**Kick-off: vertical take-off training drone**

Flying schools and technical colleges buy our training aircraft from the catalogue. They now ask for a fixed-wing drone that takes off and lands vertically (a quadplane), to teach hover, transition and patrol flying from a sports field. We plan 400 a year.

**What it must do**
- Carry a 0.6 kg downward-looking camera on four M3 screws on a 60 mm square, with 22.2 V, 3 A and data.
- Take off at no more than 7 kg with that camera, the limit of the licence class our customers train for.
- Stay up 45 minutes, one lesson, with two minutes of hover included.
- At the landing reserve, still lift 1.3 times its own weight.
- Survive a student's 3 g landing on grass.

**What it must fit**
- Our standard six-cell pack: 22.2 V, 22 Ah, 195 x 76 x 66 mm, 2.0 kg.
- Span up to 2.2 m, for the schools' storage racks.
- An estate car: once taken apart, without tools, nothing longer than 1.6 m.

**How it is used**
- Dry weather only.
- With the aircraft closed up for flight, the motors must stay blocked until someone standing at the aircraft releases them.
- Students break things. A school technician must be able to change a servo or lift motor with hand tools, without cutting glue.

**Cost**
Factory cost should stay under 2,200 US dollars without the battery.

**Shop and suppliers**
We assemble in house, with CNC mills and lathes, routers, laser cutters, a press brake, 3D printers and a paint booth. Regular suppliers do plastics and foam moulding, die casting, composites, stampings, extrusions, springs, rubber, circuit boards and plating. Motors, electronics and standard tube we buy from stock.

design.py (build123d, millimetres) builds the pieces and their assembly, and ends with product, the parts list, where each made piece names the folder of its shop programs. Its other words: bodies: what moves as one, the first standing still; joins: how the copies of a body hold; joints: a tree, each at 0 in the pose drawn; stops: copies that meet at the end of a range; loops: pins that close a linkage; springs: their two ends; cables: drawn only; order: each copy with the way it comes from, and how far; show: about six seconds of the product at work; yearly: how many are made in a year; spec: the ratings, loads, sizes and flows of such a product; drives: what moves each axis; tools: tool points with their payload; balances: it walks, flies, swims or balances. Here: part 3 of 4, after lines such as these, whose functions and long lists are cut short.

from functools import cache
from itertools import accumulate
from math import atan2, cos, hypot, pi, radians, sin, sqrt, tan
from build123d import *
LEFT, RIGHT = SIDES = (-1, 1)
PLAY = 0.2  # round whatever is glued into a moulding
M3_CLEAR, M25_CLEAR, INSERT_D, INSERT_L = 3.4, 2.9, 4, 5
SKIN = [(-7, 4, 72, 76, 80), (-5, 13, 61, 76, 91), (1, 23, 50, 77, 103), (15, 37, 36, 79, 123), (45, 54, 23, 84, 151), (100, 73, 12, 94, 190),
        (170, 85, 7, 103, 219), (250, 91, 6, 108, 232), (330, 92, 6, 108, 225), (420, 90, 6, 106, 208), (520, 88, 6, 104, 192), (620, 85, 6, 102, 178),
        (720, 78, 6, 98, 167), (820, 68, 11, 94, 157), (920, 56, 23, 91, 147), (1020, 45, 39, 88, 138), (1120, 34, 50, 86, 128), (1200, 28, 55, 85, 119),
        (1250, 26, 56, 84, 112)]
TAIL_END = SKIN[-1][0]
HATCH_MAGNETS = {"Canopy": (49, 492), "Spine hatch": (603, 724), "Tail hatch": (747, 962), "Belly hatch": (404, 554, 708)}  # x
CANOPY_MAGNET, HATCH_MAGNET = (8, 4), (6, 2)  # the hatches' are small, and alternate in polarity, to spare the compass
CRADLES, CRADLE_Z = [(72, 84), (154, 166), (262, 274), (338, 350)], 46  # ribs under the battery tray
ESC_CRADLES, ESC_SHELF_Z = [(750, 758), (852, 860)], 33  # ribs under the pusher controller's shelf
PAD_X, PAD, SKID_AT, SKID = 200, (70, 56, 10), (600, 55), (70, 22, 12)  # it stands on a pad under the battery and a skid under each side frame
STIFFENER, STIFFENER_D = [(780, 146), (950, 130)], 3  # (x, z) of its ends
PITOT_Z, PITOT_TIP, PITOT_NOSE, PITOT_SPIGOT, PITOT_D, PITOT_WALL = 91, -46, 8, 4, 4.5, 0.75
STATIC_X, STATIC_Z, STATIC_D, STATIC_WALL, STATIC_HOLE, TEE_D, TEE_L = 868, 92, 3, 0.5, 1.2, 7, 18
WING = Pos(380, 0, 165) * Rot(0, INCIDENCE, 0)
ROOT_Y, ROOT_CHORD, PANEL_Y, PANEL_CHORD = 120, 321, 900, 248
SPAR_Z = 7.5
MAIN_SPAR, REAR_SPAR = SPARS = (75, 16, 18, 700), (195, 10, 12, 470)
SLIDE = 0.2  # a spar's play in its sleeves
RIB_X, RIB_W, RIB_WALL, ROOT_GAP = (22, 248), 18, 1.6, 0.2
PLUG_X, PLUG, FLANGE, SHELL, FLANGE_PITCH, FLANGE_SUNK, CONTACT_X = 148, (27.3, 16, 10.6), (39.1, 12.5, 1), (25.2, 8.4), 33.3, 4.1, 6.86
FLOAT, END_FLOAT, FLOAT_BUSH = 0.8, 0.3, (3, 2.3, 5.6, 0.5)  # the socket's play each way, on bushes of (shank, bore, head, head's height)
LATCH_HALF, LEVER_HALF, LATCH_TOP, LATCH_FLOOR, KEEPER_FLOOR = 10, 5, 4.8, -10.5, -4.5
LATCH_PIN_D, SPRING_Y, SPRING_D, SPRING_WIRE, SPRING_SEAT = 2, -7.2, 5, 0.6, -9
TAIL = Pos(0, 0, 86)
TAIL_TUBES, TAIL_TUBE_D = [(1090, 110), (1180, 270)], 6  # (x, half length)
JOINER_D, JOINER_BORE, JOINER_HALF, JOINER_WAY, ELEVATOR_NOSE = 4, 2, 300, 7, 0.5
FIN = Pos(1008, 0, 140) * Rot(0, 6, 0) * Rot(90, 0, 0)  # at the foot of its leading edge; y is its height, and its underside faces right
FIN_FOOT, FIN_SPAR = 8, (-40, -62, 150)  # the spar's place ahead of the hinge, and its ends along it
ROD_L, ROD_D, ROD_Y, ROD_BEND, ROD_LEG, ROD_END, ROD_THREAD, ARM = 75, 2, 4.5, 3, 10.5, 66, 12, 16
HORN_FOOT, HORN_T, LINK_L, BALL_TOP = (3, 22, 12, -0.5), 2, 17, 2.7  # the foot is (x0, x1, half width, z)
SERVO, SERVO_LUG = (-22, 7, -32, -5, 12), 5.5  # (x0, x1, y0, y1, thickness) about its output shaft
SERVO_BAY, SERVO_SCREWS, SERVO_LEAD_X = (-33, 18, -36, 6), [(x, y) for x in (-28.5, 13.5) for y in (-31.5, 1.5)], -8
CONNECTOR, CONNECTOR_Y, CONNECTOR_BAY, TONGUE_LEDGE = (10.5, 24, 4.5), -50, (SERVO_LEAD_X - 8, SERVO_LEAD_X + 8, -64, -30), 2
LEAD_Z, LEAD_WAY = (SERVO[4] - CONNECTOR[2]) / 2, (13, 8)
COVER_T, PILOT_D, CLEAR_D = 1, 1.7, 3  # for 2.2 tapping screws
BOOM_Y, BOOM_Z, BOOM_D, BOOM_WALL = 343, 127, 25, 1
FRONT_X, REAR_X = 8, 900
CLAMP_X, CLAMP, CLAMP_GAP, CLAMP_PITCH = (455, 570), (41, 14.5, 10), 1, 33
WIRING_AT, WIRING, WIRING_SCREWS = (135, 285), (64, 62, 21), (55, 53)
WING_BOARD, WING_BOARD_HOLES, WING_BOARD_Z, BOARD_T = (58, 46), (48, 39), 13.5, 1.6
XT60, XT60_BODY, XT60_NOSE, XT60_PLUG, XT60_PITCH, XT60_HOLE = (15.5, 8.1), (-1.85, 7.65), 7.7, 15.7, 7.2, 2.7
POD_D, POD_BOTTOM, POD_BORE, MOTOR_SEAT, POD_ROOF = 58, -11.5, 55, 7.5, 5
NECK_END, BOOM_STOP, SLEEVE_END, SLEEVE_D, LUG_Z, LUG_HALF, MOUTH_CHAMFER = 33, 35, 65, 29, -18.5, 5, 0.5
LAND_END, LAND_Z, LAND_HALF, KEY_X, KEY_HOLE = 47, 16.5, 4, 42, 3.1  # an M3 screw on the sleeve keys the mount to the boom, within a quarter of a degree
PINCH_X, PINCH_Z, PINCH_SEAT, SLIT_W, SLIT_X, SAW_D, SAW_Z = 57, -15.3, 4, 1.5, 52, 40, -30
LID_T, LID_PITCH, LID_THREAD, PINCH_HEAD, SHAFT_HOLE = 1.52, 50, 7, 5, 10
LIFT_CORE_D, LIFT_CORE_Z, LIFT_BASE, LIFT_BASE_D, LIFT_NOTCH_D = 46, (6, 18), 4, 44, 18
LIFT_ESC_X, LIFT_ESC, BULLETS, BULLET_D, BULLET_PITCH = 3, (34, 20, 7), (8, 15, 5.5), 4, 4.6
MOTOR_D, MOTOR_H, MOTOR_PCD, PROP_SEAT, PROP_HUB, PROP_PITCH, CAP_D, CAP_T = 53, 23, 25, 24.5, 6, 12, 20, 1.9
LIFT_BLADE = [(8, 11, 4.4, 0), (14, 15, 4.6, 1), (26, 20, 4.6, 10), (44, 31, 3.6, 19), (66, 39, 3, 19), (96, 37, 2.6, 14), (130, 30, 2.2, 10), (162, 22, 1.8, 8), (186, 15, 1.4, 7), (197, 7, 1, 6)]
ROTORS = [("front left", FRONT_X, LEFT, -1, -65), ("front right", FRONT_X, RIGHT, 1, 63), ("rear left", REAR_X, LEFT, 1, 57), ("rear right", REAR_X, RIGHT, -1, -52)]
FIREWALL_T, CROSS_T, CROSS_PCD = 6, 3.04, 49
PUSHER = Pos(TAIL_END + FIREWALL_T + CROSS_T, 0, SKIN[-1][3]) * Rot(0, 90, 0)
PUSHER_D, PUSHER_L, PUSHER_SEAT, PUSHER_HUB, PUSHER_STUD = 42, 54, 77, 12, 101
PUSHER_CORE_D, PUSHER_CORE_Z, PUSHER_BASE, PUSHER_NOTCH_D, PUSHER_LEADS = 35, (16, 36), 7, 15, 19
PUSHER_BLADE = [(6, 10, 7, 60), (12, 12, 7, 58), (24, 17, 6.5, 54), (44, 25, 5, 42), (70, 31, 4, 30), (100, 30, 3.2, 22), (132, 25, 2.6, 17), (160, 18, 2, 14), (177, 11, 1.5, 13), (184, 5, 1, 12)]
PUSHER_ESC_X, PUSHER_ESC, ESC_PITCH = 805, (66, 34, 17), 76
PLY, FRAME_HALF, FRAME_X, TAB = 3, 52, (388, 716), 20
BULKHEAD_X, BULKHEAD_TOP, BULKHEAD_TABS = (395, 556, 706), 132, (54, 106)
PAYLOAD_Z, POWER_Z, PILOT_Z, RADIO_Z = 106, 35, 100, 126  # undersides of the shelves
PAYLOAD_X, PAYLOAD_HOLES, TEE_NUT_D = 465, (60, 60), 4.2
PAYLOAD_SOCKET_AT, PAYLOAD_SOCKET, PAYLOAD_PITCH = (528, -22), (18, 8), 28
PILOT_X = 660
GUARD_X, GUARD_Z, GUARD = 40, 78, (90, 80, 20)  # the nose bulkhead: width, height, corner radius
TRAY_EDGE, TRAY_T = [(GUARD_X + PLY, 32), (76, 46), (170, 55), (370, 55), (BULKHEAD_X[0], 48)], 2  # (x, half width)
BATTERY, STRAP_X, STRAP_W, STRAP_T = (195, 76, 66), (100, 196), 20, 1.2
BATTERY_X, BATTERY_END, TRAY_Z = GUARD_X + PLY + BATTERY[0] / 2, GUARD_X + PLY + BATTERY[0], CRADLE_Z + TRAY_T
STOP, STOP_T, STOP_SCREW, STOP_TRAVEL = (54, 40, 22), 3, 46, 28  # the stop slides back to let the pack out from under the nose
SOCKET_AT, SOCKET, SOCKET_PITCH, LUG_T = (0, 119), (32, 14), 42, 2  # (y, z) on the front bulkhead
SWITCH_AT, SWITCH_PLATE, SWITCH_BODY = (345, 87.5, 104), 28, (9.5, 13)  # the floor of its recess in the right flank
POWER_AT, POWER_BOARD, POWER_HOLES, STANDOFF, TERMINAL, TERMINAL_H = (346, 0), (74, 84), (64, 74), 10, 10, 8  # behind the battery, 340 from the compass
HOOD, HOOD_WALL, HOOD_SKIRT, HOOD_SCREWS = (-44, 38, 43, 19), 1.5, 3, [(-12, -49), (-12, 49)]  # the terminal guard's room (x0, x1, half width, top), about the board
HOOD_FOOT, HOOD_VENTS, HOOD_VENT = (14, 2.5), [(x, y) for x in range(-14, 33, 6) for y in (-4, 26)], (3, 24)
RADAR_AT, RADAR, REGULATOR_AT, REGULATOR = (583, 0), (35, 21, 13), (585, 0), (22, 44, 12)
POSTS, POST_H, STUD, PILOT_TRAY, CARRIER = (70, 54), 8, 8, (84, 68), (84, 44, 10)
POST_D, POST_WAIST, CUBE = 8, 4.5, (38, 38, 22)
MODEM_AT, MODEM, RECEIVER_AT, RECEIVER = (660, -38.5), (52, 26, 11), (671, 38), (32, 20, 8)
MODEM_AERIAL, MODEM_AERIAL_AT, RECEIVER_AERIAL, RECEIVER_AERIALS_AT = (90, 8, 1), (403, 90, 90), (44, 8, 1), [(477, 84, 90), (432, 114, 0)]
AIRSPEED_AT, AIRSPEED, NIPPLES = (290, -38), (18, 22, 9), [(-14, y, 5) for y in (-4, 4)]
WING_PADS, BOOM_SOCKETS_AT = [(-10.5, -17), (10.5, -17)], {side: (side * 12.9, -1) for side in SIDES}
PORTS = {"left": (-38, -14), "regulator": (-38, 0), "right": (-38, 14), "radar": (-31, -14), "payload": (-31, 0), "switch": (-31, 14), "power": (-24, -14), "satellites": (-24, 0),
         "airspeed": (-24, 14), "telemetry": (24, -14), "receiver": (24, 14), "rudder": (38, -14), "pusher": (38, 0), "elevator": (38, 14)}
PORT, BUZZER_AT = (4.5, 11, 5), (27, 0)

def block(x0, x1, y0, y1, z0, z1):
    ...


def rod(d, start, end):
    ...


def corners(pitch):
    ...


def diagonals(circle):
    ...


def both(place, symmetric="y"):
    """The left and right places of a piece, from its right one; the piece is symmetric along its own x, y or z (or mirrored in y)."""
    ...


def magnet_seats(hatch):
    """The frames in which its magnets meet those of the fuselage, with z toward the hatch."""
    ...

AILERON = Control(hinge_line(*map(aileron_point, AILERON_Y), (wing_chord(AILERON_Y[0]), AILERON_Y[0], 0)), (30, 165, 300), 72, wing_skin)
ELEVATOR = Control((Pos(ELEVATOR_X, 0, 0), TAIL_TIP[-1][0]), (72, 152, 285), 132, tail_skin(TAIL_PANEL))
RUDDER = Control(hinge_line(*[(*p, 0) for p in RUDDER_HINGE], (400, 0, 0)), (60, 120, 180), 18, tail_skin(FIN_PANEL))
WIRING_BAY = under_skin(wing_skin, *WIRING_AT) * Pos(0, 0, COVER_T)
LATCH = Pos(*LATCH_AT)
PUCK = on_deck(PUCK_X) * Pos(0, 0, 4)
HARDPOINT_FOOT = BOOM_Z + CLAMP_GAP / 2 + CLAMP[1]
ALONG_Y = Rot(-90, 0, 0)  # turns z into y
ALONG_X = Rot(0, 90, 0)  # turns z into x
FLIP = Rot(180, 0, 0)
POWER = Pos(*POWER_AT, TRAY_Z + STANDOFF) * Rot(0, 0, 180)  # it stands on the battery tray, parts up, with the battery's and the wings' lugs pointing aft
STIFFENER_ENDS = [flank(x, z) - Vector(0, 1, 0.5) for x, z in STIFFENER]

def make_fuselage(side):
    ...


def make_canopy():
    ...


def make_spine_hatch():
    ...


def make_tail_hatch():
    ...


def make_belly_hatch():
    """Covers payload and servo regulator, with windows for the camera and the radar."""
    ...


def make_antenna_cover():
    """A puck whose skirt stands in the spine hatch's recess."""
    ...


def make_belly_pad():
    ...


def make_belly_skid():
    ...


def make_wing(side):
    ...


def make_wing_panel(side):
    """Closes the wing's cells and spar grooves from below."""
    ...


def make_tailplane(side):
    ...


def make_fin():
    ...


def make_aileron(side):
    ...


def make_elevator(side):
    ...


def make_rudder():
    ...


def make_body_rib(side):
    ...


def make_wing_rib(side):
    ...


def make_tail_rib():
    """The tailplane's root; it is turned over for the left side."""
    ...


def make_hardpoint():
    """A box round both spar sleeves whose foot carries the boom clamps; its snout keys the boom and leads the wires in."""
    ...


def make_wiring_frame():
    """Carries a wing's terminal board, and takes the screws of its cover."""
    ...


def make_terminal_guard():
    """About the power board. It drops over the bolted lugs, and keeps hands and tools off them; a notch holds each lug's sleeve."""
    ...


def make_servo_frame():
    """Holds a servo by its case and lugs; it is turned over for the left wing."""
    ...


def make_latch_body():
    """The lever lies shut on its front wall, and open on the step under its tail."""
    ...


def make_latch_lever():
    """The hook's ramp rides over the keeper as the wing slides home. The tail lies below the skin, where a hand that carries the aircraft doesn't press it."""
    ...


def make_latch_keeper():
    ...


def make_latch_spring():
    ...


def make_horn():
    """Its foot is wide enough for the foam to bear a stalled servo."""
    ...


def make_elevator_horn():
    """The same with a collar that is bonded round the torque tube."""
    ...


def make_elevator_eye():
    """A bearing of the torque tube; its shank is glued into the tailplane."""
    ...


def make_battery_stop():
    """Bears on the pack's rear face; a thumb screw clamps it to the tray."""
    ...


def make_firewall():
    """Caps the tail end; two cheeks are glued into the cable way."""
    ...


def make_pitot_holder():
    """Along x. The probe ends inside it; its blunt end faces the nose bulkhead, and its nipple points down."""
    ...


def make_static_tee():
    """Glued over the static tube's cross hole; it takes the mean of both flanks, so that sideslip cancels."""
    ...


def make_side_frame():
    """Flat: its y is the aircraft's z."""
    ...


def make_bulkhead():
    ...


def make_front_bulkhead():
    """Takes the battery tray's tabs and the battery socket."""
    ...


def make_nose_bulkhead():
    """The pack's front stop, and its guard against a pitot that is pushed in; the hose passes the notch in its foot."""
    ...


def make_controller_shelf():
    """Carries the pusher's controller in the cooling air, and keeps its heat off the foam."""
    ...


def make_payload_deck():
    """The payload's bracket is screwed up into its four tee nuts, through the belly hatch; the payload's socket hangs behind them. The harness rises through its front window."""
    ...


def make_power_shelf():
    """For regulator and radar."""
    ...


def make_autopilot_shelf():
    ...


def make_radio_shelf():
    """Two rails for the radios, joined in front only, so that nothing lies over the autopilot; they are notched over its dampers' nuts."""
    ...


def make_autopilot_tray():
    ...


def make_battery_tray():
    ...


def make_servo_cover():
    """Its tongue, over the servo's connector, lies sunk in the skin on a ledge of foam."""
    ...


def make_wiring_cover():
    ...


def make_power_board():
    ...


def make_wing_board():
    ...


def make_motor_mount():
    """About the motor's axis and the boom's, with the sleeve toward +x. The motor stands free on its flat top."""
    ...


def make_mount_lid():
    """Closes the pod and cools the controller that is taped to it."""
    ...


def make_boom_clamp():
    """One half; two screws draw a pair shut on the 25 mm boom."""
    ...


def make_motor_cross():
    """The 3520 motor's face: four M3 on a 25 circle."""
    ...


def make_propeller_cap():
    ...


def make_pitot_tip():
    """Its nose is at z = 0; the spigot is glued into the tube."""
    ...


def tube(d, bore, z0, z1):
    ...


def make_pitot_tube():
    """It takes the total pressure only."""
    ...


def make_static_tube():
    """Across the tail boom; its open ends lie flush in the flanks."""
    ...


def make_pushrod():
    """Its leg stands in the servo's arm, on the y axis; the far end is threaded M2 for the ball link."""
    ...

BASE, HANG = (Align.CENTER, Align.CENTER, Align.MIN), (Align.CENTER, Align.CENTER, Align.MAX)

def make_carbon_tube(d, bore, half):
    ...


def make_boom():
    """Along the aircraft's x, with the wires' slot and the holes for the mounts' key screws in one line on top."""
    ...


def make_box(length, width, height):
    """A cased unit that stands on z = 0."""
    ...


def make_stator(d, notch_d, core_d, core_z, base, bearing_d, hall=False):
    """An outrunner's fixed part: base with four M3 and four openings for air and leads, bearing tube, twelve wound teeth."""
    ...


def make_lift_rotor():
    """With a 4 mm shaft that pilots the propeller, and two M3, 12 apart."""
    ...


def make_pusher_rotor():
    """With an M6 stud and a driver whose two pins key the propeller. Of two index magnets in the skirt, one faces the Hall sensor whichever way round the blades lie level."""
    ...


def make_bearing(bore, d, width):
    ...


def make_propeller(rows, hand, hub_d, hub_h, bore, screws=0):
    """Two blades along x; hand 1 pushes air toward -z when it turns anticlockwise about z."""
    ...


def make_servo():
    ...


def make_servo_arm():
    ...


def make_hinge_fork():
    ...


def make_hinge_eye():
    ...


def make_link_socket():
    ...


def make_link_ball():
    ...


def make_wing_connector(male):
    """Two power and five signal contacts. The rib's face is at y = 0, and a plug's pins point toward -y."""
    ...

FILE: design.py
def make_float_bush():
    """Its screw draws it down on the rib, and leaves the socket's flange loose under its head, so that the socket follows the plug."""
    shank, bore, head, high = FLOAT_BUSH
    with BuildPart() as bush:
        add([tube(shank, bore, -high - FLANGE[2] - 2 * END_FLOAT, -high), tube(head, bore, -high, 0)])
    return bush.part


def make_panel_socket(w, h, pitch):
    """On two M3; its mouth faces -x."""
    with BuildPart() as socket:
        with BuildSketch(Plane.YZ):
            RectangleRounded(pitch + 8, h + 3, 3)
            with GridLocations(pitch, 1, 2, 1):
                Circle(1.6, mode=Mode.SUBTRACT)
        extrude(amount=-LUG_T)
        add(block(-8, 12, -w / 2, w / 2, -h / 2, h / 2))
        add(block(-8, 2, 1 - w / 2, w / 2 - 1, 1 - h / 2, h / 2 - 1), mode=Mode.SUBTRACT)
    return socket.part


def make_thumb_screw():
    with BuildPart() as screw:
        add([rod(d, (0, 0, z0), (0, 0, z1)) for d, z0, z1 in ((3, -8, 0), (10, 0, 5), (16, 5, 11))])
        with Locations((0, 0, 5)):
            with PolarLocations(8.6, 12):
                Cylinder(1.3, 6, align=BASE, mode=Mode.SUBTRACT)
    return screw.part


def make_standoff():
    """Tapped M3 at its foot, with a stud on top."""
    with BuildPart() as standoff:
        add(make_nut(3, 5.5, STANDOFF))
        add(rod(3, (0, 0, STUD), (0, 0, STANDOFF + STUD)))
    return standoff.part


def make_tee_nut():
    """Its prongs are left off."""
    with BuildPart() as nut:
        add([tube(10, 3, 0, 1), tube(TEE_NUT_D, 3, -PLY, 0)])
    return nut.part


def make_battery_plug():
    """It grips in the socket by 0.04."""
    (w, h), wall = SOCKET, 0.98
    with BuildPart() as plug:
        add([block(-22, -8, -w / 2, w / 2, -h / 2, h / 2), block(-8, 2, wall - w / 2, w / 2 - wall, wall - h / 2, h / 2 - wall)])
    return plug.part


def xt60_nose(grow):
    """Across y; two cut corners on the minus side key it."""
    with BuildSketch(Plane.XZ.offset(-XT60_BODY[1])) as section:
        with Locations((0, XT60[1] / 2)):
            Rectangle(XT60[0] - 1.7 + 2 * grow, XT60[1] - 1.7 + 2 * grow)
        chamfer(section.vertices().group_by(Axis.X)[-1], 2)
    return section.sketch


def make_boom_socket():
    """It lies on z = 0, with its pins through the board and its nose toward +y; the bores of its contacts are left off."""
    with BuildPart() as socket:
        add(block(-XT60[0] / 2, XT60[0] / 2, *XT60_BODY, 0, XT60[1]))
        extrude(xt60_nose(0), XT60_NOSE, dir=(0, 1, 0))
        with GridLocations(XT60_PITCH, 1, 2, 1):
            Cylinder(XT60_HOLE / 2 - 0.1, BOARD_T + 1, align=HANG)
    return socket.part


def make_boom_plug():
    """It grips the socket's nose by 0.04."""
    with BuildPart() as plug:
        add(block(-XT60[0] / 2, XT60[0] / 2, XT60_BODY[1], XT60_BODY[1] + XT60_PLUG, 0, XT60[1]))
        extrude(xt60_nose(-0.02), XT60_NOSE + PLAY, dir=(0, 1, 0), mode=Mode.SUBTRACT)
    return plug.part


def make_battery():
    with BuildPart() as pack:
        Box(*BATTERY, align=BASE)
        fillet(pack.edges().filter_by(Axis.X), 3)
    return pack.part


def make_strap():
    """Round battery and tray."""
    high = BATTERY[2] + TRAY_T
    with BuildPart() as strap:
        with BuildSketch(Plane.YZ):
            with Locations((0, high / 2)):
                RectangleRounded(BATTERY[1] + 2 * STRAP_T, high + 2 * STRAP_T, 1.5)
                RectangleRounded(BATTERY[1], high, 0.3, mode=Mode.SUBTRACT)
        extrude(amount=STRAP_W / 2, both=True)
    return strap.part


def make_autopilot():
    """A 38 mm cube on its carrier board, which has the keyed sockets and a buzzer."""
    with BuildPart() as autopilot:
        with Locations((0, 0, CARRIER[2])):
            Box(*CUBE, align=BASE)
        chamfer(autopilot.edges().filter_by(Axis.Z), 5)
        Box(*CARRIER, align=BASE)
        with Locations((*BUZZER_AT, CARRIER[2])):
            Cylinder(4.5, 4, align=BASE)
        with Locations(*[(x, y, CARRIER[2]) for x, y in PORTS.values()]):
            Box(*PORT, align=HANG, mode=Mode.SUBTRACT)
    return autopilot.part


def make_lift_controller():
    """With three bullet sockets for the motor's leads, which face -x."""
    mouth, z = LIFT_ESC[0] / 2 - BULLETS[0], LIFT_ESC[2] + BULLETS[2] / 2
    with BuildPart() as controller:
        add(make_box(*LIFT_ESC))
        with Locations((mouth + BULLETS[0] / 2, 0, z)):
            Box(*BULLETS)
        add([rod(BULLET_D, (mouth, k * BULLET_PITCH, z), (mouth + BULLETS[0] - 2, k * BULLET_PITCH, z)) for k in (-1, 0, 1)], mode=Mode.SUBTRACT)
    return controller.part


def make_pusher_controller():
    """Fins up, with a lug for M3 at each end."""
    with BuildPart() as controller:
        Box(*PUSHER_ESC, align=BASE)
        with Locations((0, 0, PUSHER_ESC[2])):
            with GridLocations(1, 4, 1, 8):
                Box(PUSHER_ESC[0], 2, 4, align=HANG, mode=Mode.SUBTRACT)
        with BuildSketch():
            SlotCenterToCenter(ESC_PITCH, 9)
            with GridLocations(ESC_PITCH, 1, 2, 1):
                Circle(1.6, mode=Mode.SUBTRACT)
        extrude(amount=LUG_T)
    return controller.part


def make_radar():
    with BuildPart() as radar:
        Box(*RADAR, align=HANG)
        with Locations((-8, 0, -RADAR[2]), (8, 0, -RADAR[2])):
            Cylinder(6, 3, align=HANG)
    return radar.part


def make_airspeed_sensor():
    with BuildPart() as sensor:
        Box(*AIRSPEED, align=BASE)
        add([rod(2.5, (x, y, z), (0, y, z)) for x, y, z in NIPPLES])
    return sensor.part


def make_damper():
    """A waisted gel post with a steel plate and an M3 stud at each end. Four of 1 N/mm under 87 g ring at 34 Hz, and pass a seventh of the rotors' 112 Hz.
    Plain nuts with threadlocker run down freely until they clamp plate and plywood, so that no torque passes through the gel."""
    r = POST_D / 2
    with BuildPart() as post:
        with BuildSketch(Plane.XZ):
            with BuildLine():
                Polyline((r, 1), (r, 0), (0, 0), (0, POST_H), (r, POST_H), (r, POST_H - 1))
                ThreePointArc((r, POST_H - 1), (POST_WAIST / 2, POST_H / 2), (r, 1))
            make_face()
        revolve(axis=Axis.Z)
        add(rod(3, (0, 0, -STUD), (0, 0, POST_H + STUD)))
    return post.part


def make_switch_plate():
    with BuildPart() as plate:
        with BuildSketch():
            Circle(SWITCH_PLATE / 2)
            Circle(3.6, mode=Mode.SUBTRACT)
        extrude(amount=COVER_T)
    return plate.part


def make_switch():
    with BuildPart() as switch:
        add([rod(d, (0, 0, z0), (0, 0, z1)) for d, z0, z1 in ((SWITCH_BODY[0], -SWITCH_BODY[1], 0), (7, 0, 4), (4, 4, 7))])
    return switch.part


def make_round(d, length):
    with BuildPart() as piece:
        Cylinder(d / 2, length, align=BASE)
    return piece.part


def make_screw(d, length, head_d, head_h):
    with BuildPart() as screw:
        Cylinder(head_d / 2, head_h, align=BASE)
        Cylinder(d / 2, length, align=HANG)
        with BuildSketch(Plane.XY.offset(head_h)):
            RegularPolygon(d * 0.4, 6, major_radius=False)
        extrude(amount=-head_h / 2, mode=Mode.SUBTRACT)
    return screw.part


def make_nut(d, flats, high):
    with BuildPart() as nut:
        with BuildSketch():
            RegularPolygon(flats / 2, 6, major_radius=False)
            Circle(d / 2, mode=Mode.SUBTRACT)
        extrude(amount=high)
    return nut.part


# ================================================================ where each copy stands
BOOMS = [Pos(0, side * BOOM_Y, BOOM_Z) for side in SIDES]

MOUNTS = [Pos(x, side * BOOM_Y, BOOM_Z) * Rot(0, 0, 0 if x == FRONT_X else 180) for _, x, side, _, _ in ROTORS]
BELLS = [Pos(x, side * BOOM_Y, BOOM_Z + MOTOR_SEAT) * Rot(0, 0, angle) for _, x, side, _, angle in ROTORS]
CLAMPS = [boom * Plane.YZ.offset(x - CLAMP[2] / 2).location for boom in BOOMS for x in CLAMP_X]
CLAMP_BOLTS = [Pos(x, side * BOOM_Y + k * CLAMP_PITCH / 2, HARDPOINT_FOOT) * FLIP for side in SIDES for x in CLAMP_X for k in SIDES]
WIRING_BAYS = both(WING * WIRING_BAY)
WING_BOARDS = both(WING * WIRING_BAY * Pos(0, 0, WING_BOARD_Z) * Rot(0, 180, 0), "x")
BOOM_SOCKETS = [board * Pos(*BOOM_SOCKETS_AT[side], BOARD_T) for board in WING_BOARDS for side in SIDES]
LATCHES = both(WING * LATCH, "x")
SOCKETS, PLUGS = (both(WING * Pos(PLUG_X, y, SPAR_Z), "x") for y in (ROOT_Y, ROOT_Y + ROOT_GAP))
AUTOPILOT = Pos(PILOT_X, 0, PILOT_Z + PLY + POST_H + PLY)
BATTERY_SOCKET = Pos(BULKHEAD_X[0], *SOCKET_AT)
SWITCH = Pos(SWITCH_AT) * ALONG_Y
PAYLOAD_PORT = Pos(*PAYLOAD_SOCKET_AT, PAYLOAD_Z) * Rot(0, -90, 0)
AIRSPEED_SENSOR = Pos(*AIRSPEED_AT, TRAY_Z) * Rot(0, 0, 90)
STATIC = Pos(STATIC_X, 0, STATIC_Z) * ALONG_Y
PUSHER_CONTROLLER = Pos(PUSHER_ESC_X, 0, ESC_SHELF_Z + PLY)
AERIALS = [Pos(x, side * (FRAME_HALF + PLY), z) * Rot(0, angle, 0) * Rot(-90 * side, 0, 0)
           for side, (x, z, angle) in zip((LEFT, RIGHT, RIGHT), (MODEM_AERIAL_AT, *RECEIVER_AERIALS_AT))]
CONTROLS = ["left aileron", "right aileron", "elevator", "rudder"]


def linkage(place, symmetric="z"):
    """The places of one part of the linkage in the four controls, from a function that gives it in a Control."""
    return [*both(WING * place(AILERON), symmetric), TAIL * place(ELEVATOR), FIN * place(RUDDER)]


SERVOS, ARMS, RODS, HORNS = linkage(lambda c: c.servo), linkage(lambda c: c.arm, "x"), linkage(lambda c: c.rod), linkage(lambda c: c.horn, "y")
# in order: left aileron, right aileron, rudder
HINGE_SETS = [*zip(*[both(WING * hinge) for hinge in AILERON.hinges]), [FIN * hinge for hinge in RUDDER.hinges]]
EYES = [eye for row in zip(*[both(TAIL * hinge) for hinge in ELEVATOR.hinges]) for eye in row]
HINGES = [hinge for row in HINGE_SETS for hinge in row]
SERVO_COVER_SCREWS = [places for places in zip(*[linkage(lambda c: c.servo * Pos(x, y, -SERVO[4] / 2 - COVER_T) * FLIP, "y") for x, y in SERVO_SCREWS])]
STIFFENERS = both(Plane(sum(STIFFENER_ENDS, Vector()) / 2, z_dir=STIFFENER_ENDS[1] - STIFFENER_ENDS[0]).location)
STIFFENER_HALF = (STIFFENER_ENDS[1] - STIFFENER_ENDS[0]).length / 2
FIN_SPAR_PLACE, FIN_SPAR_HALF = FIN * RUDDER.line * Pos(FIN_SPAR[0], sum(FIN_SPAR[1:]) / 2, 0) * ALONG_Y, (FIN_SPAR[2] - FIN_SPAR[1]) / 2 - 3
SLEEVE_HALF = [(half + 1 - ROOT_Y - ROOT_GAP) / 2 for *_, half in SPARS]
SLEEVES = [both(WING * Pos(spar[0], spar[3] + 1 - half, SPAR_Z) * ALONG_Y) for spar, half in zip(SPARS, SLEEVE_HALF)]
SPAR_PLACES = [WING * Pos(x, 0, SPAR_Z) * ALONG_Y for x, *_ in SPARS]
CANOPY_SEATS, HATCH_SEATS = magnet_seats("Canopy"), [seat for hatch in list(HATCH_MAGNETS)[1:] for seat in magnet_seats(hatch)]
# on the plywood's face: two for the battery socket, two for the payload's
PANEL_BOLTS = [place * Pos(0, k * pitch / 2, 0) * Rot(0, -90, 0) for place, pitch in ((BATTERY_SOCKET, SOCKET_PITCH), (PAYLOAD_PORT, PAYLOAD_PITCH)) for k in SIDES]
# a socket's screws bear on its float bushes, a plug's on its flange
CONNECTOR_SCREWS = [place * Pos(k * FLANGE_PITCH / 2, back * (FLANGE_SUNK - FLANGE[2] - proud), 0) * Rot(90 * back, 0, 0)
                    for back, places, proud in zip(SIDES, (SOCKETS, PLUGS), (END_FLOAT + FLOAT_BUSH[3], 0)) for place in places for k in SIDES]

if __name__ == "__main__":
    hinge_fork, hinge_eye, servo, servo_arm, servo_frame, servo_cover = make_hinge_fork(), make_hinge_eye(), make_servo(), make_servo_arm(), make_servo_frame(), make_servo_cover()
    mount, lid, clamp, cap, horn, pushrod = make_motor_mount(), make_mount_lid(), make_boom_clamp(), make_propeller_cap(), make_horn(), make_pushrod()
    lift_stator, lift_rotor = make_stator(LIFT_BASE_D, LIFT_NOTCH_D, LIFT_CORE_D, LIFT_CORE_Z, LIFT_BASE, 9), make_lift_rotor()
    propeller = {hand: make_propeller(LIFT_BLADE, hand, CAP_D + 1, PROP_HUB, 4.05, PROP_PITCH) for hand in SIDES}
    tapping, insert, m3_nut = make_screw(2.2, 6.5, 4.2, 1.8), tube(INSERT_D, 3, -INSERT_L, 0), make_nut(3, 5.5, 4)
    side_frame, bulkhead, hardpoint, wiring_frame = make_side_frame(), make_bulkhead(), make_hardpoint(), make_wiring_frame()
    assembly = Compound(children=[
        Location() * make_fuselage(LEFT),  # Fuselage left-1
        Location() * make_fuselage(RIGHT),  # Fuselage right-1
        Location() * make_canopy(),  # Canopy-1
        Location() * make_spine_hatch(),  # Spine hatch-1
        Location() * make_tail_hatch(),  # Tail hatch-1
        Location() * make_belly_hatch(),  # Belly hatch-1
        *[place * Pos(0, 0, z) * make_round(*CANOPY_MAGNET) for z in (-CANOPY_MAGNET[1], 0) for place in CANOPY_SEATS],  # Canopy magnet
        *[place * Pos(0, 0, z) * make_round(*HATCH_MAGNET) for z in (-HATCH_MAGNET[1], 0) for place in HATCH_SEATS],  # Hatch magnet
        PUCK * make_antenna_cover(),  # Antenna cover-1
        PUCK * make_round(38, 12),  # Satellite receiver-1
        Pos(PAD_X, 0, 0) * make_belly_pad(),  # Belly pad-1
        *[Pos(SKID_AT[0], side * SKID_AT[1] - SKID[2] / 2, SKID[1] / 2) * ALONG_Y * make_belly_skid() for side in SIDES],  # Belly skid
        *[place * make_carbon_tube(STIFFENER_D, 1.5, STIFFENER_HALF) for place in STIFFENERS],  # Stiffener
        Pos(0, 0, PITOT_Z) * make_pitot_holder(),  # Pitot holder-1
        Pos(0, 0, PITOT_Z) * ALONG_X * make_pitot_tube(),  # Pitot tube-1
        Pos(PITOT_TIP, 0, PITOT_Z) * Rot(0, -90, 0) * make_pitot_tip(),  # Pitot tip-1
        STATIC * make_static_tube(),  # Static tube-1
        STATIC * make_static_tee(),  # Static tee-1
        AIRSPEED_SENSOR * make_airspeed_sensor(),  # Airspeed sensor-1
        Plane.YZ.offset(GUARD_X).location * make_nose_bulkhead(),  # Nose bulkhead-1
        *[Plane.XZ.offset(y).location * side_frame for y in (FRAME_HALF, -FRAME_HALF - PLY)],  # Side frame
        Plane.YZ.offset(BULKHEAD_X[0]).location * make_front_bulkhead(),  # Front bulkhead-1
        *[Plane.YZ.offset(x).location * bulkhead for x in BULKHEAD_X[1:]],  # Bulkhead
        Pos(0, 0, PAYLOAD_Z) * make_payload_deck(),  # Payload deck-1
        *[Pos(PAYLOAD_X + x, y, PAYLOAD_Z + PLY) * make_tee_nut() for x, y in corners(PAYLOAD_HOLES)],  # Tee nut
        *[PUSHER_CONTROLLER * Pos(k * ESC_PITCH / 2, 0, -PLY) * FLIP * make_tee_nut() for k in SIDES],  # Tee nut
        *[Pos(BATTERY_END + STOP_SCREW, 0, CRADLE_Z) * FLIP * make_tee_nut()],  # Tee nut
        *[POWER * Pos(x, y, -STANDOFF - TRAY_T) * FLIP * make_tee_nut() for x, y in HOOD_SCREWS],  # Tee nut
        PAYLOAD_PORT * make_panel_socket(*PAYLOAD_SOCKET, PAYLOAD_PITCH),  # Payload socket-1
        Pos(0, 0, POWER_Z) * make_power_shelf(),  # Power shelf-1
        Pos(0, 0, PILOT_Z) * make_autopilot_shelf(),  # Autopilot shelf-1
        Pos(0, 0, RADIO_Z) * make_radio_shelf(),  # Radio shelf-1
        Pos(0, 0, CRADLE_Z) * make_battery_tray(),  # Battery tray-1
        Pos(BATTERY_X, 0, TRAY_Z) * make_battery(),  # Battery-1
        Pos(BATTERY_END, 0, TRAY_Z) * make_battery_stop(),  # Battery stop-1
        Pos(BATTERY_END + STOP_SCREW, 0, TRAY_Z + STOP_T) * make_thumb_screw(),  # Thumb screw-1
        *[Pos(x, 0, CRADLE_Z) * make_strap() for x in STRAP_X],  # Strap
        BATTERY_SOCKET * make_panel_socket(*SOCKET, SOCKET_PITCH),  # Battery socket-1
        BATTERY_SOCKET * make_battery_plug(),  # Battery plug-1
        SWITCH * make_switch_plate(),  # Switch plate-1
        SWITCH * make_switch(),  # Safety switch-1
        SWITCH * Pos(0, 0, COVER_T) * make_nut(7, 10, 2),  # Switch nut-1
        POWER * make_power_board(),  # Power board-1
        *[POWER * Pos(x, y, 0) * FLIP * make_standoff() for x, y in corners(POWER_HOLES)],  # Standoff
        *[POWER * Pos(x, y, BOARD_T) * make_screw(3, 6, 5.5, 3) for x, y in corners(POWER_HOLES)],  # Power board screw
        POWER * make_terminal_guard(),  # Terminal guard-1
        *[POWER * Pos(x, y, HOOD_FOOT[1] - STANDOFF) * make_screw(3, 6, 5.5, 3) for x, y in HOOD_SCREWS],  # Guard screw
        *[POWER * Pos(x, y, -STANDOFF - TRAY_T) * FLIP * m3_nut for x, y in corners(POWER_HOLES)],  # Lock nut
        *[place * Pos(0, 0, -PLY) * FLIP * m3_nut for place in PANEL_BOLTS],  # Lock nut
        *[place * Pos(0, 0, LUG_T) * make_screw(3, 10, 5.5, 3) for place in PANEL_BOLTS],  # Panel screw
        *[Pos(PILOT_X + x, y, PILOT_Z + PLY) * make_damper() for x, y in corners(POSTS)],  # Damper
        *[Pos(PILOT_X + x, y, PILOT_Z) * FLIP * make_nut(3, 5.5, 2.4) for x, y in corners(POSTS)],  # Damper nut
        *[AUTOPILOT * Pos(x, y, 0) * make_nut(3, 5.5, 2.4) for x, y in corners(POSTS)],  # Damper nut
        AUTOPILOT * Pos(0, 0, -PLY) * make_autopilot_tray(),  # Autopilot tray-1
        AUTOPILOT * make_autopilot(),  # Autopilot-1
        Pos(*REGULATOR_AT, POWER_Z + PLY) * make_box(*REGULATOR),  # Servo regulator-1
        Pos(*RADAR_AT, POWER_Z) * make_radar(),  # Landing radar-1
        Pos(*MODEM_AT, RADIO_Z + PLY) * make_box(*MODEM),  # Telemetry radio-1
        Pos(*RECEIVER_AT, RADIO_Z + PLY) * make_box(*RECEIVER),  # Receiver-1
        AERIALS[0] * make_box(*MODEM_AERIAL),  # Telemetry aerial-1
        *[place * make_box(*RECEIVER_AERIAL) for place in AERIALS[1:]],  # Receiver aerial
        SPAR_PLACES[0] * make_carbon_tube(MAIN_SPAR[2], MAIN_SPAR[1] + SLIDE, ROOT_Y),  # Main cross tube-1
        SPAR_PLACES[1] * make_carbon_tube(REAR_SPAR[2], REAR_SPAR[1] + SLIDE, ROOT_Y),  # Rear cross tube-1
        SPAR_PLACES[0] * make_carbon_tube(MAIN_SPAR[1], MAIN_SPAR[1] - 2, MAIN_SPAR[3]),  # Main spar-1
        SPAR_PLACES[1] * make_carbon_tube(REAR_SPAR[1], REAR_SPAR[1] - 2, REAR_SPAR[3]),  # Rear spar-1
        WING * make_body_rib(LEFT),  # Body rib left-1
        WING * make_body_rib(RIGHT),  # Body rib right-1
        *[place * make_wing_connector(male=False) for place in SOCKETS],  # Wing socket
        *[place * make_float_bush() for place in CONNECTOR_SCREWS[:4]],  # Float bush
        *[place * make_latch_body() for place in LATCHES],  # Latch body
        *[place * make_latch_lever() for place in LATCHES],  # Latch lever
        *[place * Pos(-LATCH_HALF, 0, 0) * ALONG_X * make_round(LATCH_PIN_D, 2 * LATCH_HALF) for place in LATCHES],  # Latch pin
        *[place * Pos(0, SPRING_Y, SPRING_SEAT) * make_latch_spring() for place in LATCHES],  # Latch spring
        WING * make_wing(LEFT),  # Wing left-1
        WING * make_wing(RIGHT),  # Wing right-1
        WING * make_wing_panel(LEFT),  # Wing panel left-1
        WING * make_wing_panel(RIGHT),  # Wing panel right-1
        WING * make_wing_rib(LEFT),  # Wing rib left-1
        WING * make_wing_rib(RIGHT),  # Wing rib right-1
        *[place * make_latch_keeper() for place in LATCHES],  # Latch keeper
        *[place * make_wing_connector(male=True) for place in PLUGS],  # Wing plug
        *[place * tapping for place in CONNECTOR_SCREWS],  # Connector screw
        *[place * make_carbon_tube(MAIN_SPAR[2], MAIN_SPAR[1] + SLIDE, SLEEVE_HALF[0]) for place in SLEEVES[0]],  # Main sleeve
        *[place * make_carbon_tube(REAR_SPAR[2], REAR_SPAR[1] + SLIDE, SLEEVE_HALF[1]) for place in SLEEVES[1]],  # Rear sleeve
        *[Pos(0, side * BOOM_Y, HARDPOINT_FOOT) * hardpoint for side in SIDES],  # Hardpoint
        *[place * wiring_frame for place in WIRING_BAYS],  # Wiring frame
        *[place * make_wing_board() for place in WING_BOARDS],  # Wing board
        *[place * make_boom_socket() for place in BOOM_SOCKETS],  # Boom socket
        *[place * make_boom_plug() for place in BOOM_SOCKETS],  # Boom plug
        *[place * Pos(x, y, BOARD_T) * tapping for place in WING_BOARDS for x, y in corners(WING_BOARD_HOLES)],  # Board screw
        *[place * Pos(0, 0, -COVER_T) * make_wiring_cover() for place in WIRING_BAYS],  # Wiring cover
        *[place * tapping for row in SERVO_COVER_SCREWS for place in row],  # Cover screw
        *[place * Pos(x, y, -COVER_T) * FLIP * tapping for place in WIRING_BAYS for x, y in corners(WIRING_SCREWS)],  # Cover screw
        both(WING * AILERON.line)[0] * make_aileron(LEFT),  # Aileron left-1
        WING * AILERON.line * make_aileron(RIGHT),  # Aileron right-1
        TAIL * make_tailplane(LEFT),  # Tailplane left-1
        TAIL * make_tailplane(RIGHT),  # Tailplane right-1
        *[place * make_tail_rib() for place in both(TAIL, "z")],  # Tail rib
        TAIL * Pos(TAIL_TUBES[0][0], 0, 0) * ALONG_Y * make_carbon_tube(TAIL_TUBE_D, 4, TAIL_TUBES[0][1]),  # Front tail tube-1
        TAIL * Pos(TAIL_TUBES[1][0], 0, 0) * ALONG_Y * make_carbon_tube(TAIL_TUBE_D, 4, TAIL_TUBES[1][1]),  # Tail spar-1
        TAIL * ELEVATOR.line * make_elevator(LEFT),  # Elevator left-1
        TAIL * ELEVATOR.line * make_elevator(RIGHT),  # Elevator right-1
        TAIL * ELEVATOR.line * ALONG_Y * make_carbon_tube(JOINER_D, JOINER_BORE, JOINER_HALF),  # Elevator joiner-1
        *[place * make_elevator_eye() for place in EYES],  # Elevator eye
        HORNS[2] * make_elevator_horn(),  # Elevator horn-1
        FIN * make_fin(),  # Fin-1
        FIN_SPAR_PLACE * make_carbon_tube(TAIL_TUBE_D, 4, FIN_SPAR_HALF),  # Fin spar-1
        FIN * RUDDER.line * make_rudder(),  # Rudder-1
        *[place * hinge_fork for place in HINGES],  # Hinge fork
        *[place * hinge_eye for place in HINGES],  # Hinge eye
        *[place * servo_frame for place in SERVOS],  # Servo frame
        *[place * servo for place in SERVOS],  # Servo
        *[place * servo_arm for place in ARMS],  # Servo arm
        *[place * Pos(0, 0, -CONNECTOR[2] / 2) * make_box(*CONNECTOR) for place in linkage(lambda c: c.servo * Pos(SERVO_LEAD_X, CONNECTOR_Y, LEAD_Z))],  # Servo connector
        *[place * servo_cover for place in linkage(lambda c: c.servo * Pos(0, 0, -(SERVO[4] + COVER_T) / 2))],  # Servo cover
        *[place * pushrod for place in RODS],  # Pushrod
        *[place * Pos(0, -HORN_T / 2 - PLAY, 0) * ALONG_Y * tube(5, ROD_D, -1.3, 0) for place in RODS],  # Rod keeper
        *[place * Pos(ROD_L, ROD_Y, 0) * make_link_socket() for place in RODS],  # Link socket
        *[place * Pos(ROD_L - LINK_L, ROD_Y, 0) * Rot(0, -90, 0) * make_nut(2, 4, 1.6) for place in RODS],  # Rod nut
        *[place * make_link_ball() for place in linkage(lambda c: c.ball)],  # Link ball
        *[place * Pos(0, BALL_TOP, 0) * ALONG_Y * make_screw(2, 12, 3.8, 2) for place in linkage(lambda c: c.ball)],  # Link screw
        *[place * Pos(0, -ROD_Y - HORN_T / 2, 0) * Rot(90, 0, 0) * make_nut(2, 4, 2.2) for place in linkage(lambda c: c.ball)],  # Link nut
        *[place * horn for place in (*HORNS[:2], HORNS[3])],  # Horn
        *[place * make_boom() for place in BOOMS],  # Boom
        *[place * Rot(0, 0, turn) * clamp for place in CLAMPS for turn in (0, 180)],  # Boom clamp
        *[place * insert for place in CLAMP_BOLTS],  # Insert
        *[place * Pos(0, 0, 2 * CLAMP[1] + CLAMP_GAP) * make_screw(3, 35, 5.5, 3) for place in CLAMP_BOLTS],  # Clamp screw
        *[place * mount for place in MOUNTS],  # Motor mount
        *[place * Pos(PINCH_X, -PINCH_SEAT, PINCH_Z) * Rot(90, 0, 0) * make_screw(2.5, 10, 4.5, 2.5) for place in MOUNTS],  # Pinch screw
        *[place * Pos(KEY_X, 0, LAND_Z) * make_screw(3, 6, 5.7, 1.65) for place in MOUNTS],  # Key screw
        *[place * Pos(0, 0, POD_BOTTOM - LID_T) * lid for place in MOUNTS],  # Mount lid
        *[place * Pos(0, k * LID_PITCH / 2, POD_BOTTOM - LID_T) * FLIP * make_screw(2.5, 6, 4.7, 1.3) for place in MOUNTS for k in SIDES],  # Lid screw
        *[place * Pos(LIFT_ESC_X, 0, POD_BOTTOM) * make_lift_controller() for place in MOUNTS],  # Lift controller
        *[place * Pos(0, 0, MOTOR_SEAT) * lift_stator for place in MOUNTS],  # Lift stator
        *[place * Pos(0, 0, z) * make_bearing(4, 9, 4) for place in BELLS for z in (0, LIFT_CORE_Z[1] - 2.5)],  # Lift bearing
        *[place * lift_rotor for place in BELLS],  # Lift rotor
        *[place * Pos(x, y, POD_ROOF) * FLIP * make_screw(3, 6, 5.5, 3) for place in MOUNTS for x, y in diagonals(MOTOR_PCD)],  # Motor screw
        *[place * Pos(0, 0, PROP_SEAT) * propeller[-1] for place, rotor in zip(BELLS, ROTORS) if rotor[3] < 0],  # Clockwise propeller
        *[place * Pos(0, 0, PROP_SEAT) * propeller[1] for place, rotor in zip(BELLS, ROTORS) if rotor[3] > 0],  # Anticlockwise propeller
        *[place * Pos(0, 0, PROP_SEAT + PROP_HUB) * cap for place in BELLS],  # Propeller cap
        *[place * Pos(0, k * PROP_PITCH / 2, PROP_SEAT + PROP_HUB + CAP_T) * make_screw(3, 12, 5.7, 1.65) for place in BELLS for k in SIDES],  # Propeller screw
        Pos(TAIL_END, 0, SKIN[-1][3]) * make_firewall(),  # Firewall-1
        *[PUSHER * Pos(x, y, -CROSS_T) * insert for x, y in diagonals(CROSS_PCD)],  # Insert
        PUSHER * Pos(0, 0, -CROSS_T) * make_motor_cross(),  # Motor cross-1
        *[PUSHER * Pos(x, y, 0) * make_screw(3, 8, 5.7, 1.65) for x, y in diagonals(CROSS_PCD)],  # Cross screw
        *[PUSHER * Pos(x, y, -CROSS_T) * FLIP * make_screw(3, 8, 5.7, 1.65) for x, y in diagonals(MOTOR_PCD)],  # Cross screw
        PUSHER * make_stator(PUSHER_D, PUSHER_NOTCH_D, PUSHER_CORE_D, PUSHER_CORE_Z, PUSHER_BASE, 11, hall=True),  # Pusher stator-1
        *[PUSHER * Pos(0, 0, z) * make_bearing(5, 11, 5) for z in (0, PUSHER_CORE_Z[1] - 3.5)],  # Pusher bearing
        PUSHER * make_pusher_rotor(),  # Pusher rotor-1
        PUSHER * Pos(0, 0, PUSHER_SEAT + PUSHER_HUB) * Rot(0, 0, 90) * FLIP * make_propeller(PUSHER_BLADE, -1, 19, PUSHER_HUB, 6.05, PROP_PITCH),  # Pusher propeller-1
        PUSHER * Pos(0, 0, PUSHER_SEAT + PUSHER_HUB) * tube(12, 6.4, 0, 1.6),  # Propeller washer-1
        PUSHER * Pos(0, 0, PUSHER_SEAT + PUSHER_HUB + 1.6) * make_nut(6, 10, 7),  # Propeller nut-1
        PUSHER_CONTROLLER * Pos(0, 0, -PLY) * make_controller_shelf(),  # Controller shelf-1
        PUSHER_CONTROLLER * make_pusher_controller(),  # Pusher controller-1
        *[PUSHER_CONTROLLER * Pos(k * ESC_PITCH / 2, 0, LUG_T) * make_screw(3, 8, 5.5, 3) for k in SIDES],  # Controller screw
    ])


# ================================================================ the product
def copies(name, *numbers):
    return [f"{name}-{n}" for n in numbers]


def group_of(name, k, size):
    """The k-th group of that many copies, counted from 1."""
    return copies(name, *range((k - 1) * size + 1, k * size + 1))


def made(material, finish, *names):
    return {name: {"folder": name.lower().replace(" ", "_"), "material": material, "finish": finish} for name in names}


def bought(what, grams, finish="black plastic", material="PA6", **more):
    return {"bought": what, "grams": grams, "finish": finish, "material": material, **more}


def carbon(d, bore, length):
    return {"bought": f"carbon fibre tube {d:g} x {bore:g}, {length:.0f} long", "material": "carbon fibre", "finish": "black plastic",
            "grams": round(pi / 4 * (d**2 - bore**2) * length * 0.00155, 1)}


def thread(d, pitch, start, end, male=False):
    return {"male": male, "d": d, "pitch": pitch, "from": list(start), "to": list(end)}


BLUE, GREY = "#1445c8 plastic", "#b2b0ac plastic"
LIFT_MOTOR = "brushless outrunner motor 4612, 600 rpm/V, 60 milliohms, 22.2 V 900 W, on two 684ZZ bearings"
PUSHER_MOTOR = "brushless outrunner motor 3520, 400 rpm/V, 22.2 V 1200 W, on two 685ZZ bearings, with a two-pin propeller driver, two index magnets and a Hall sensor"
WING_SOCKET = "D-sub 7W2 socket on two float bushes, two 80 A high-conductivity contacts and 5 signal contacts"
SERVO_UNIT = "digital servo 17 g, metal gears 280:1, 6 V, 0.4 N m, with arm"
HINGE_UNIT, LINK_UNIT = "pinned nylon hinge point 2.5 x 28", "nylon ball link M2"

PIECES = {
    **made("foam", "white plastic", "Fuselage left", "Fuselage right", "Wing left", "Wing right", "Wing panel left", "Wing panel right", "Aileron left", "Aileron right",
           "Tailplane left", "Tailplane right", "Fin", "Rudder", "Belly hatch"),
    **made("foam", BLUE, "Canopy", "Spine hatch", "Tail hatch", "Elevator left", "Elevator right"),
    **made("foam", "dark grey plastic", "Belly pad", "Belly skid"),
    **made("PA6-GF30", GREY, "Body rib left", "Body rib right", "Wing rib left", "Wing rib right"),  # unfilled nylon would swell and bind the spars
    **made("PA6", GREY, "Tail rib"),
    **made("PA6-GF30", "white plastic", "Hardpoint"),
    **made("ABS", "white plastic", "Wiring frame", "Servo frame"),
    **made("ABS V0", "white plastic", "Terminal guard"),
    **made("PA12", GREY, "Latch lever"),
    **made("PA12", "#4a4644 plastic", "Latch body", "Latch keeper"),
    **made("PA12", "white plastic", "Horn", "Elevator horn", "Elevator eye", "Firewall", "Pitot holder", "Static tee", "Battery stop"),
    **made("PA12", "#0e2f8c paint", "Antenna cover"),
    **made("plywood", "plywood", "Side frame", "Front bulkhead", "Bulkhead", "Payload deck", "Power shelf", "Autopilot shelf", "Radio shelf", "Autopilot tray",
           "Nose bulkhead", "Controller shelf"),
    **made("PC", "black plastic", "Battery tray"),
    **made("PC", "white plastic", "Servo cover", "Wiring cover", "Switch plate"),
    **made("aluminium 6061-T6", "black anodised", "Motor mount", "Mount lid", "Motor cross"),
    **made("aluminium 7075-T6", "black anodised", "Boom clamp"),
    **made("aluminium 6061-T6", "aluminium", "Propeller cap", "Pitot tip", "Static tube"),
    **made("aluminium 7075-T6", "aluminium", "Pitot tube"),
    **made("stainless steel 304", "stainless steel", "Pushrod", "Latch spring"),  # both are of hard-drawn spring wire
    **made("FR4", "green", "Power board", "Wing board"),
    # the carbon tubes come cut to length, and the booms with their slot and key holes routed in one clamping
    "Boom": carbon(BOOM_D, BOOM_D - 2 * BOOM_WALL, REAR_X - FRONT_X - 2 * BOOM_STOP),
    **{f"{name} {kind}": carbon(d, bore, length) for name, (_, spar, sleeve, half), short in zip(("Main", "Rear"), SPARS, SLEEVE_HALF)
       for kind, d, bore, length in (("spar", spar, spar - 2, 2 * half), ("sleeve", sleeve, spar + SLIDE, 2 * short), ("cross tube", sleeve, spar + SLIDE, 2 * ROOT_Y))},
    "Front tail tube": carbon(TAIL_TUBE_D, 4, 2 * TAIL_TUBES[0][1]),
    "Tail spar": carbon(TAIL_TUBE_D, 4, 2 * TAIL_TUBES[1][1]),
    "Fin spar": carbon(TAIL_TUBE_D, 4, 2 * FIN_SPAR_HALF),

    "Stiffener": {**carbon(STIFFENER_D, 1.5, 2 * STIFFENER_HALF), "finish": "#a8a8a6 paint"},
    "Elevator joiner": carbon(JOINER_D, JOINER_BORE, 2 * JOINER_HALF),
    "Lift stator": bought(LIFT_MOTOR, 96, "black paint", "aluminium", threads=[thread(3, 0.5, (x, y, 0), (x, y, LIFT_BASE)) for x, y in diagonals(MOTOR_PCD)]),
    "Lift bearing": bought(LIFT_MOTOR, 1, "steel", "steel"),
    "Lift rotor": bought(LIFT_MOTOR, 56, "black paint", "aluminium",
                         threads=[thread(3, 0.5, (0, k * PROP_PITCH / 2, PROP_SEAT), (0, k * PROP_PITCH / 2, PROP_SEAT - 4.5)) for k in SIDES]),
    "Pusher stator": bought(PUSHER_MOTOR, 128, "black paint", "aluminium", threads=[thread(3, 0.5, (x, y, 0), (x, y, PUSHER_BASE)) for x, y in diagonals(MOTOR_PCD)]),
    "Pusher bearing": bought(PUSHER_MOTOR, 2, "steel", "steel"),
    "Pusher rotor": bought(PUSHER_MOTOR, 88, "black paint", "aluminium", threads=[thread(6, 1, (0, 0, PUSHER_STUD), (0, 0, PUSHER_SEAT + 8), male=True)]),
    "Clockwise propeller": bought("carbon propeller 15.5 x 5.5 inch, clockwise", 22, material="carbon fibre"),
    "Anticlockwise propeller": bought("carbon propeller 15.5 x 5.5 inch, anticlockwise", 22, material="carbon fibre"),
    "Pusher propeller": bought("filled nylon propeller 14.5 x 10 inch, left-handed, with two drive holes", 38, "dark grey plastic", "PA6-GF30"),
    "Lift controller": bought("brushless speed controller, 6S 50 A, with current limit, opto-isolated input, solder pads and three 4 mm bullet sockets", 18),
    "Pusher controller": bought("brushless speed controller in a finned aluminium shell, 6S 80 A, with current limit, opto-isolated input, propeller parking and bullet sockets",
                                72, "aluminium", "aluminium"),
    "Servo": bought(SERVO_UNIT, 16),
    "Servo arm": bought(SERVO_UNIT, 1, "white plastic"),
    "Servo connector": bought("locking three-pole servo plug in its socket, keyed, 3 A", 1.5),
    "Hinge fork": bought(HINGE_UNIT, 0.1, "white plastic"),
    "Hinge eye": bought(HINGE_UNIT, 0.1, "white plastic"),
    "Link socket": bought(LINK_UNIT, 0.3, threads=[thread(2, 0.4, (-LINK_L, 0, 0), (-6, 0, 0))]),
    "Link ball": bought(LINK_UNIT, 0.4, "brass", "brass"),
    "Rod keeper": bought("push-on retaining clip for 2 mm wire", 0.1, "blackened steel", "spring steel"),
    "Battery": bought("semi-solid lithium battery pack 6S 22.2 V 22 Ah, with protection board and thermistor", 2000, "#2f6b4f plastic", "lithium cells"),
    "Strap": bought("hook-and-loop strap 20 x 350", 6, "black fabric", "fabric"),
    "Battery socket": bought("keyed panel socket with two 8 mm contacts, 150 A, 300 A peak", 20, "yellow plastic"),
    "Battery plug": bought("keyed anti-spark plug with two 8 mm contacts, 150 A, 300 A peak", 18, "yellow plastic"),
    "Boom socket": bought("XT60PW-F keyed two-pole board socket, 30 A, 60 A peak", 4, "yellow plastic"),
    "Boom plug": bought("XT60 keyed two-pole plug, 30 A, 60 A peak", 3.5, "yellow plastic"),
    "Payload socket": bought("keyed latching panel socket, 6 poles, 5 A", 4),
    "Thumb screw": bought("thumb screw M3 x 8 with a 16 mm knob", 2, threads=[thread(3, 0.5, (0, 0, -8), (0, 0, 0), male=True)]),
    "Wing socket": bought(WING_SOCKET, 8),
    "Float bush": bought(WING_SOCKET, 0.1, "steel", "steel"),
    "Wing plug": bought("D-sub 7W2 plug, two 80 A high-conductivity contacts and 5 signal contacts", 8),
    "Autopilot": bought("autopilot cube on its carrier board, with gyros, barometer and buzzer, 5 V 3 W", 73, "dark grey plastic"),
    "Satellite receiver": bought("GNSS receiver with compass, 5 V 0.3 W", 18, "white plastic"),
    "Telemetry radio": bought("telemetry radio modem, 5 V 1 W", 20),
    "Receiver": bought("radio control receiver, 5 V 0.3 W", 7),
    "Telemetry aerial": bought("self-adhesive foil dipole aerial 900 MHz, on a coaxial lead with a U.FL plug", 2),
    "Receiver aerial": bought("self-adhesive foil dipole aerial 2.4 GHz, on a coaxial lead with a U.FL plug", 1),
    "Landing radar": bought("landing radar altimeter, 5 V 0.5 W", 8),
    "Airspeed sensor": bought("differential pressure airspeed sensor, 5 V 0.02 W", 4, "green plastic"),
    "Servo regulator": bought("switching regulator 6 V 10 A", 20),
    "Damper": bought("waisted silicone gel mount 8 x 8, 1 N/mm, with two M3 studs", 1.5, "blue silicone", "silicone",
                     threads=[thread(3, 0.5, (0, 0, z), (0, 0, z + k * STUD), male=True) for z, k in ((0, -1), (POST_H, 1))]),
    "Safety switch": bought("lit push button M7, 5 V", 3, "red plastic", threads=[thread(7, 0.75, (0, 0, 4), (0, 0, 0), male=True)]),
    "Switch nut": bought("panel nut M7 x 0.75", 0.6, "steel", "steel", threads=[thread(7, 0.75, (0, 0, 0), (0, 0, 2))]),
    "Standoff": bought("hexagon standoff M3 x 10, male and female", 0.7, "aluminium", "aluminium",
                       threads=[thread(3, 0.5, (0, 0, 0), (0, 0, STUD - 1)), thread(3, 0.5, (0, 0, STANDOFF + STUD), (0, 0, STANDOFF), male=True)]),
    "Tee nut": bought("tee nut M3", 0.7, "zinc steel", "steel", threads=[thread(3, 0.5, (0, 0, -PLY), (0, 0, 1))]),
    "Key screw": {"bought": "ISO7380 M3x6", "finish": "stainless steel"},
    # the dampers' nuts, and screws that go into metal without a lock nut, are set with threadlocker, which is no join here
    **{name: {"bought": size} for name, size in {
        "Canopy magnet": "MAGNET 8x4", "Hatch magnet": "MAGNET 6x2", "Controller screw": "ISO4762 M3x8", "Latch pin": "ISO2338 2x20", "Insert": "INSERT M3x5",
        "Power board screw": "ISO4762 M3x6", "Guard screw": "ISO4762 M3x6", "Damper nut": "ISO4032 M3", "Panel screw": "ISO4762 M3x10", "Connector screw": "TAPPING 2.2x6.5",
        "Lock nut": "ISO10511 M3", "Board screw": "TAPPING 2.2x6.5", "Cover screw": "TAPPING 2.2x6.5", "Link screw": "ISO4762 M2x12",
        "Link nut": "ISO10511 M2", "Rod nut": "ISO4032 M2", "Clamp screw": "ISO4762 M3x35", "Pinch screw": "ISO4762 M2.5x10", "Lid screw": "ISO7380 M2.5x6", "Motor screw": "ISO4762 M3x6",
        "Propeller screw": "ISO7380 M3x12", "Cross screw": "ISO7380 M3x8", "Propeller washer": "ISO7089 M6", "Propeller nut": "ISO7040 M6"}.items()},
}

WING_OFF = MAIN_SPAR[3] - ROOT_Y + 10  # how far a wing slides to come off
HANDS = {1: "left", 2: "right"}  # the number of a copy on each side
HALVES = ["Fuselage left-1", "Fuselage right-1"]
PROPELLERS = ["Clockwise propeller-1", "Anticlockwise propeller-1", "Anticlockwise propeller-2", "Clockwise propeller-2"]
CARRIERS = ["Wing left-1", "Wing right-1", "Tailplane left-1", "Tailplane right-1", "Fin-1"]
FLAPS = ["Aileron left-1", "Aileron right-1", "Elevator left-1", "Elevator right-1", "Rudder-1"]
HINGE_SET_OF = dict(zip((0, 1, 4), HINGE_SETS))  # which of CARRIERS and FLAPS have pinned hinges
HINGE_NUMBERS = [[HINGES.index(hinge) + 1 for hinge in HINGE_SET_OF.get(k, [])] for k in range(len(FLAPS))]
DRIVEN = [0, 1, 3, 4]  # which of CARRIERS and FLAPS has each servo and horn
HORN_COPIES = ["Horn-1", "Horn-2", "Elevator horn-1", "Horn-3"]
# (hatch, seat, the fuselage's magnet, the hatch's)
MAGNETS = [(f"{hatch}-1", seat, f"{name}-{n}", f"{name}-{n + len(seats)}")
           for name, seats, hatches in (("Canopy magnet", CANOPY_SEATS, ["Canopy"]), ("Hatch magnet", HATCH_SEATS, list(HATCH_MAGNETS)[1:]))
           for n, (seat, hatch) in enumerate(zip(seats, [hatch for hatch in hatches for _ in HATCH_MAGNETS[hatch]]), 1)]
CONTROL_ON = ["left wing", "right wing", "fuselage", "fuselage"]
CONTROL_RANGE = [(-22, 28), (-22, 28), (-28, 20), (-25, 25)]  # trailing edge toward the horn's side is positive


def rotor_numbers(k):
    """The front and the rear rotor of wing k."""
    return k, k + 2


def bodies():
    found = {"fuselage": []}
    for k, hand in HANDS.items():
        found[f"{hand} wing"] = [
            f"Wing {hand}-1", f"Wing panel {hand}-1", f"Wing rib {hand}-1", *copies("Hinge fork", *HINGE_NUMBERS[k - 1]), *group_of("Cover screw", k + 4, 4),
            *group_of("Connector screw", k + 2, 2),
            *(f"{name}-{k}" for name in ("Latch keeper", "Wing plug", "Main sleeve", "Rear sleeve", "Hardpoint", "Wiring frame", "Wing board", "Wiring cover", "Servo frame", "Servo",
                                         "Servo connector", "Servo cover", "Boom")),
            *(c for name, size in (("Board screw", 4), ("Cover screw", 4), ("Boom clamp", 4), ("Insert", 4), ("Clamp screw", 4), ("Boom socket", 2), ("Boom plug", 2))
              for c in group_of(name, k, size)),
            *(c for n in rotor_numbers(k) for name, size in (("Motor mount", 1), ("Pinch screw", 1), ("Key screw", 1), ("Mount lid", 1), ("Lid screw", 2), ("Lift controller", 1),
                                                             ("Lift stator", 1), ("Lift bearing", 2), ("Motor screw", 4)) for c in group_of(name, n, size))]
        found[f"{hand} latch"] = [f"Latch lever-{k}"]
    for n, (name, *_) in enumerate(ROTORS, 1):
        found[f"{name} rotor"] = [f"Lift rotor-{n}", PROPELLERS[n - 1], f"Propeller cap-{n}", *group_of("Propeller screw", n, 2)]
    found["main spar"], found["rear spar"] = ["Main spar-1"], ["Rear spar-1"]
    found["pusher"] = ["Pusher rotor-1", "Pusher propeller-1", "Propeller washer-1", "Propeller nut-1"]
    for n, (name, k) in enumerate(zip(CONTROLS, DRIVEN), 1):
        found[name] = [FLAPS[k], *copies("Hinge eye", *HINGE_NUMBERS[k]), HORN_COPIES[n - 1], *(f"{part}-{n}" for part in ("Link ball", "Link screw", "Link nut"))]
        found[f"{name} arm"] = [f"Servo arm-{n}"]
        found[f"{name} rod"] = [f"Pushrod-{n}", f"Rod keeper-{n}", f"Rod nut-{n}", f"Link socket-{n}"]
    found["elevator"] += [FLAPS[2], "Elevator joiner-1"]
    return found
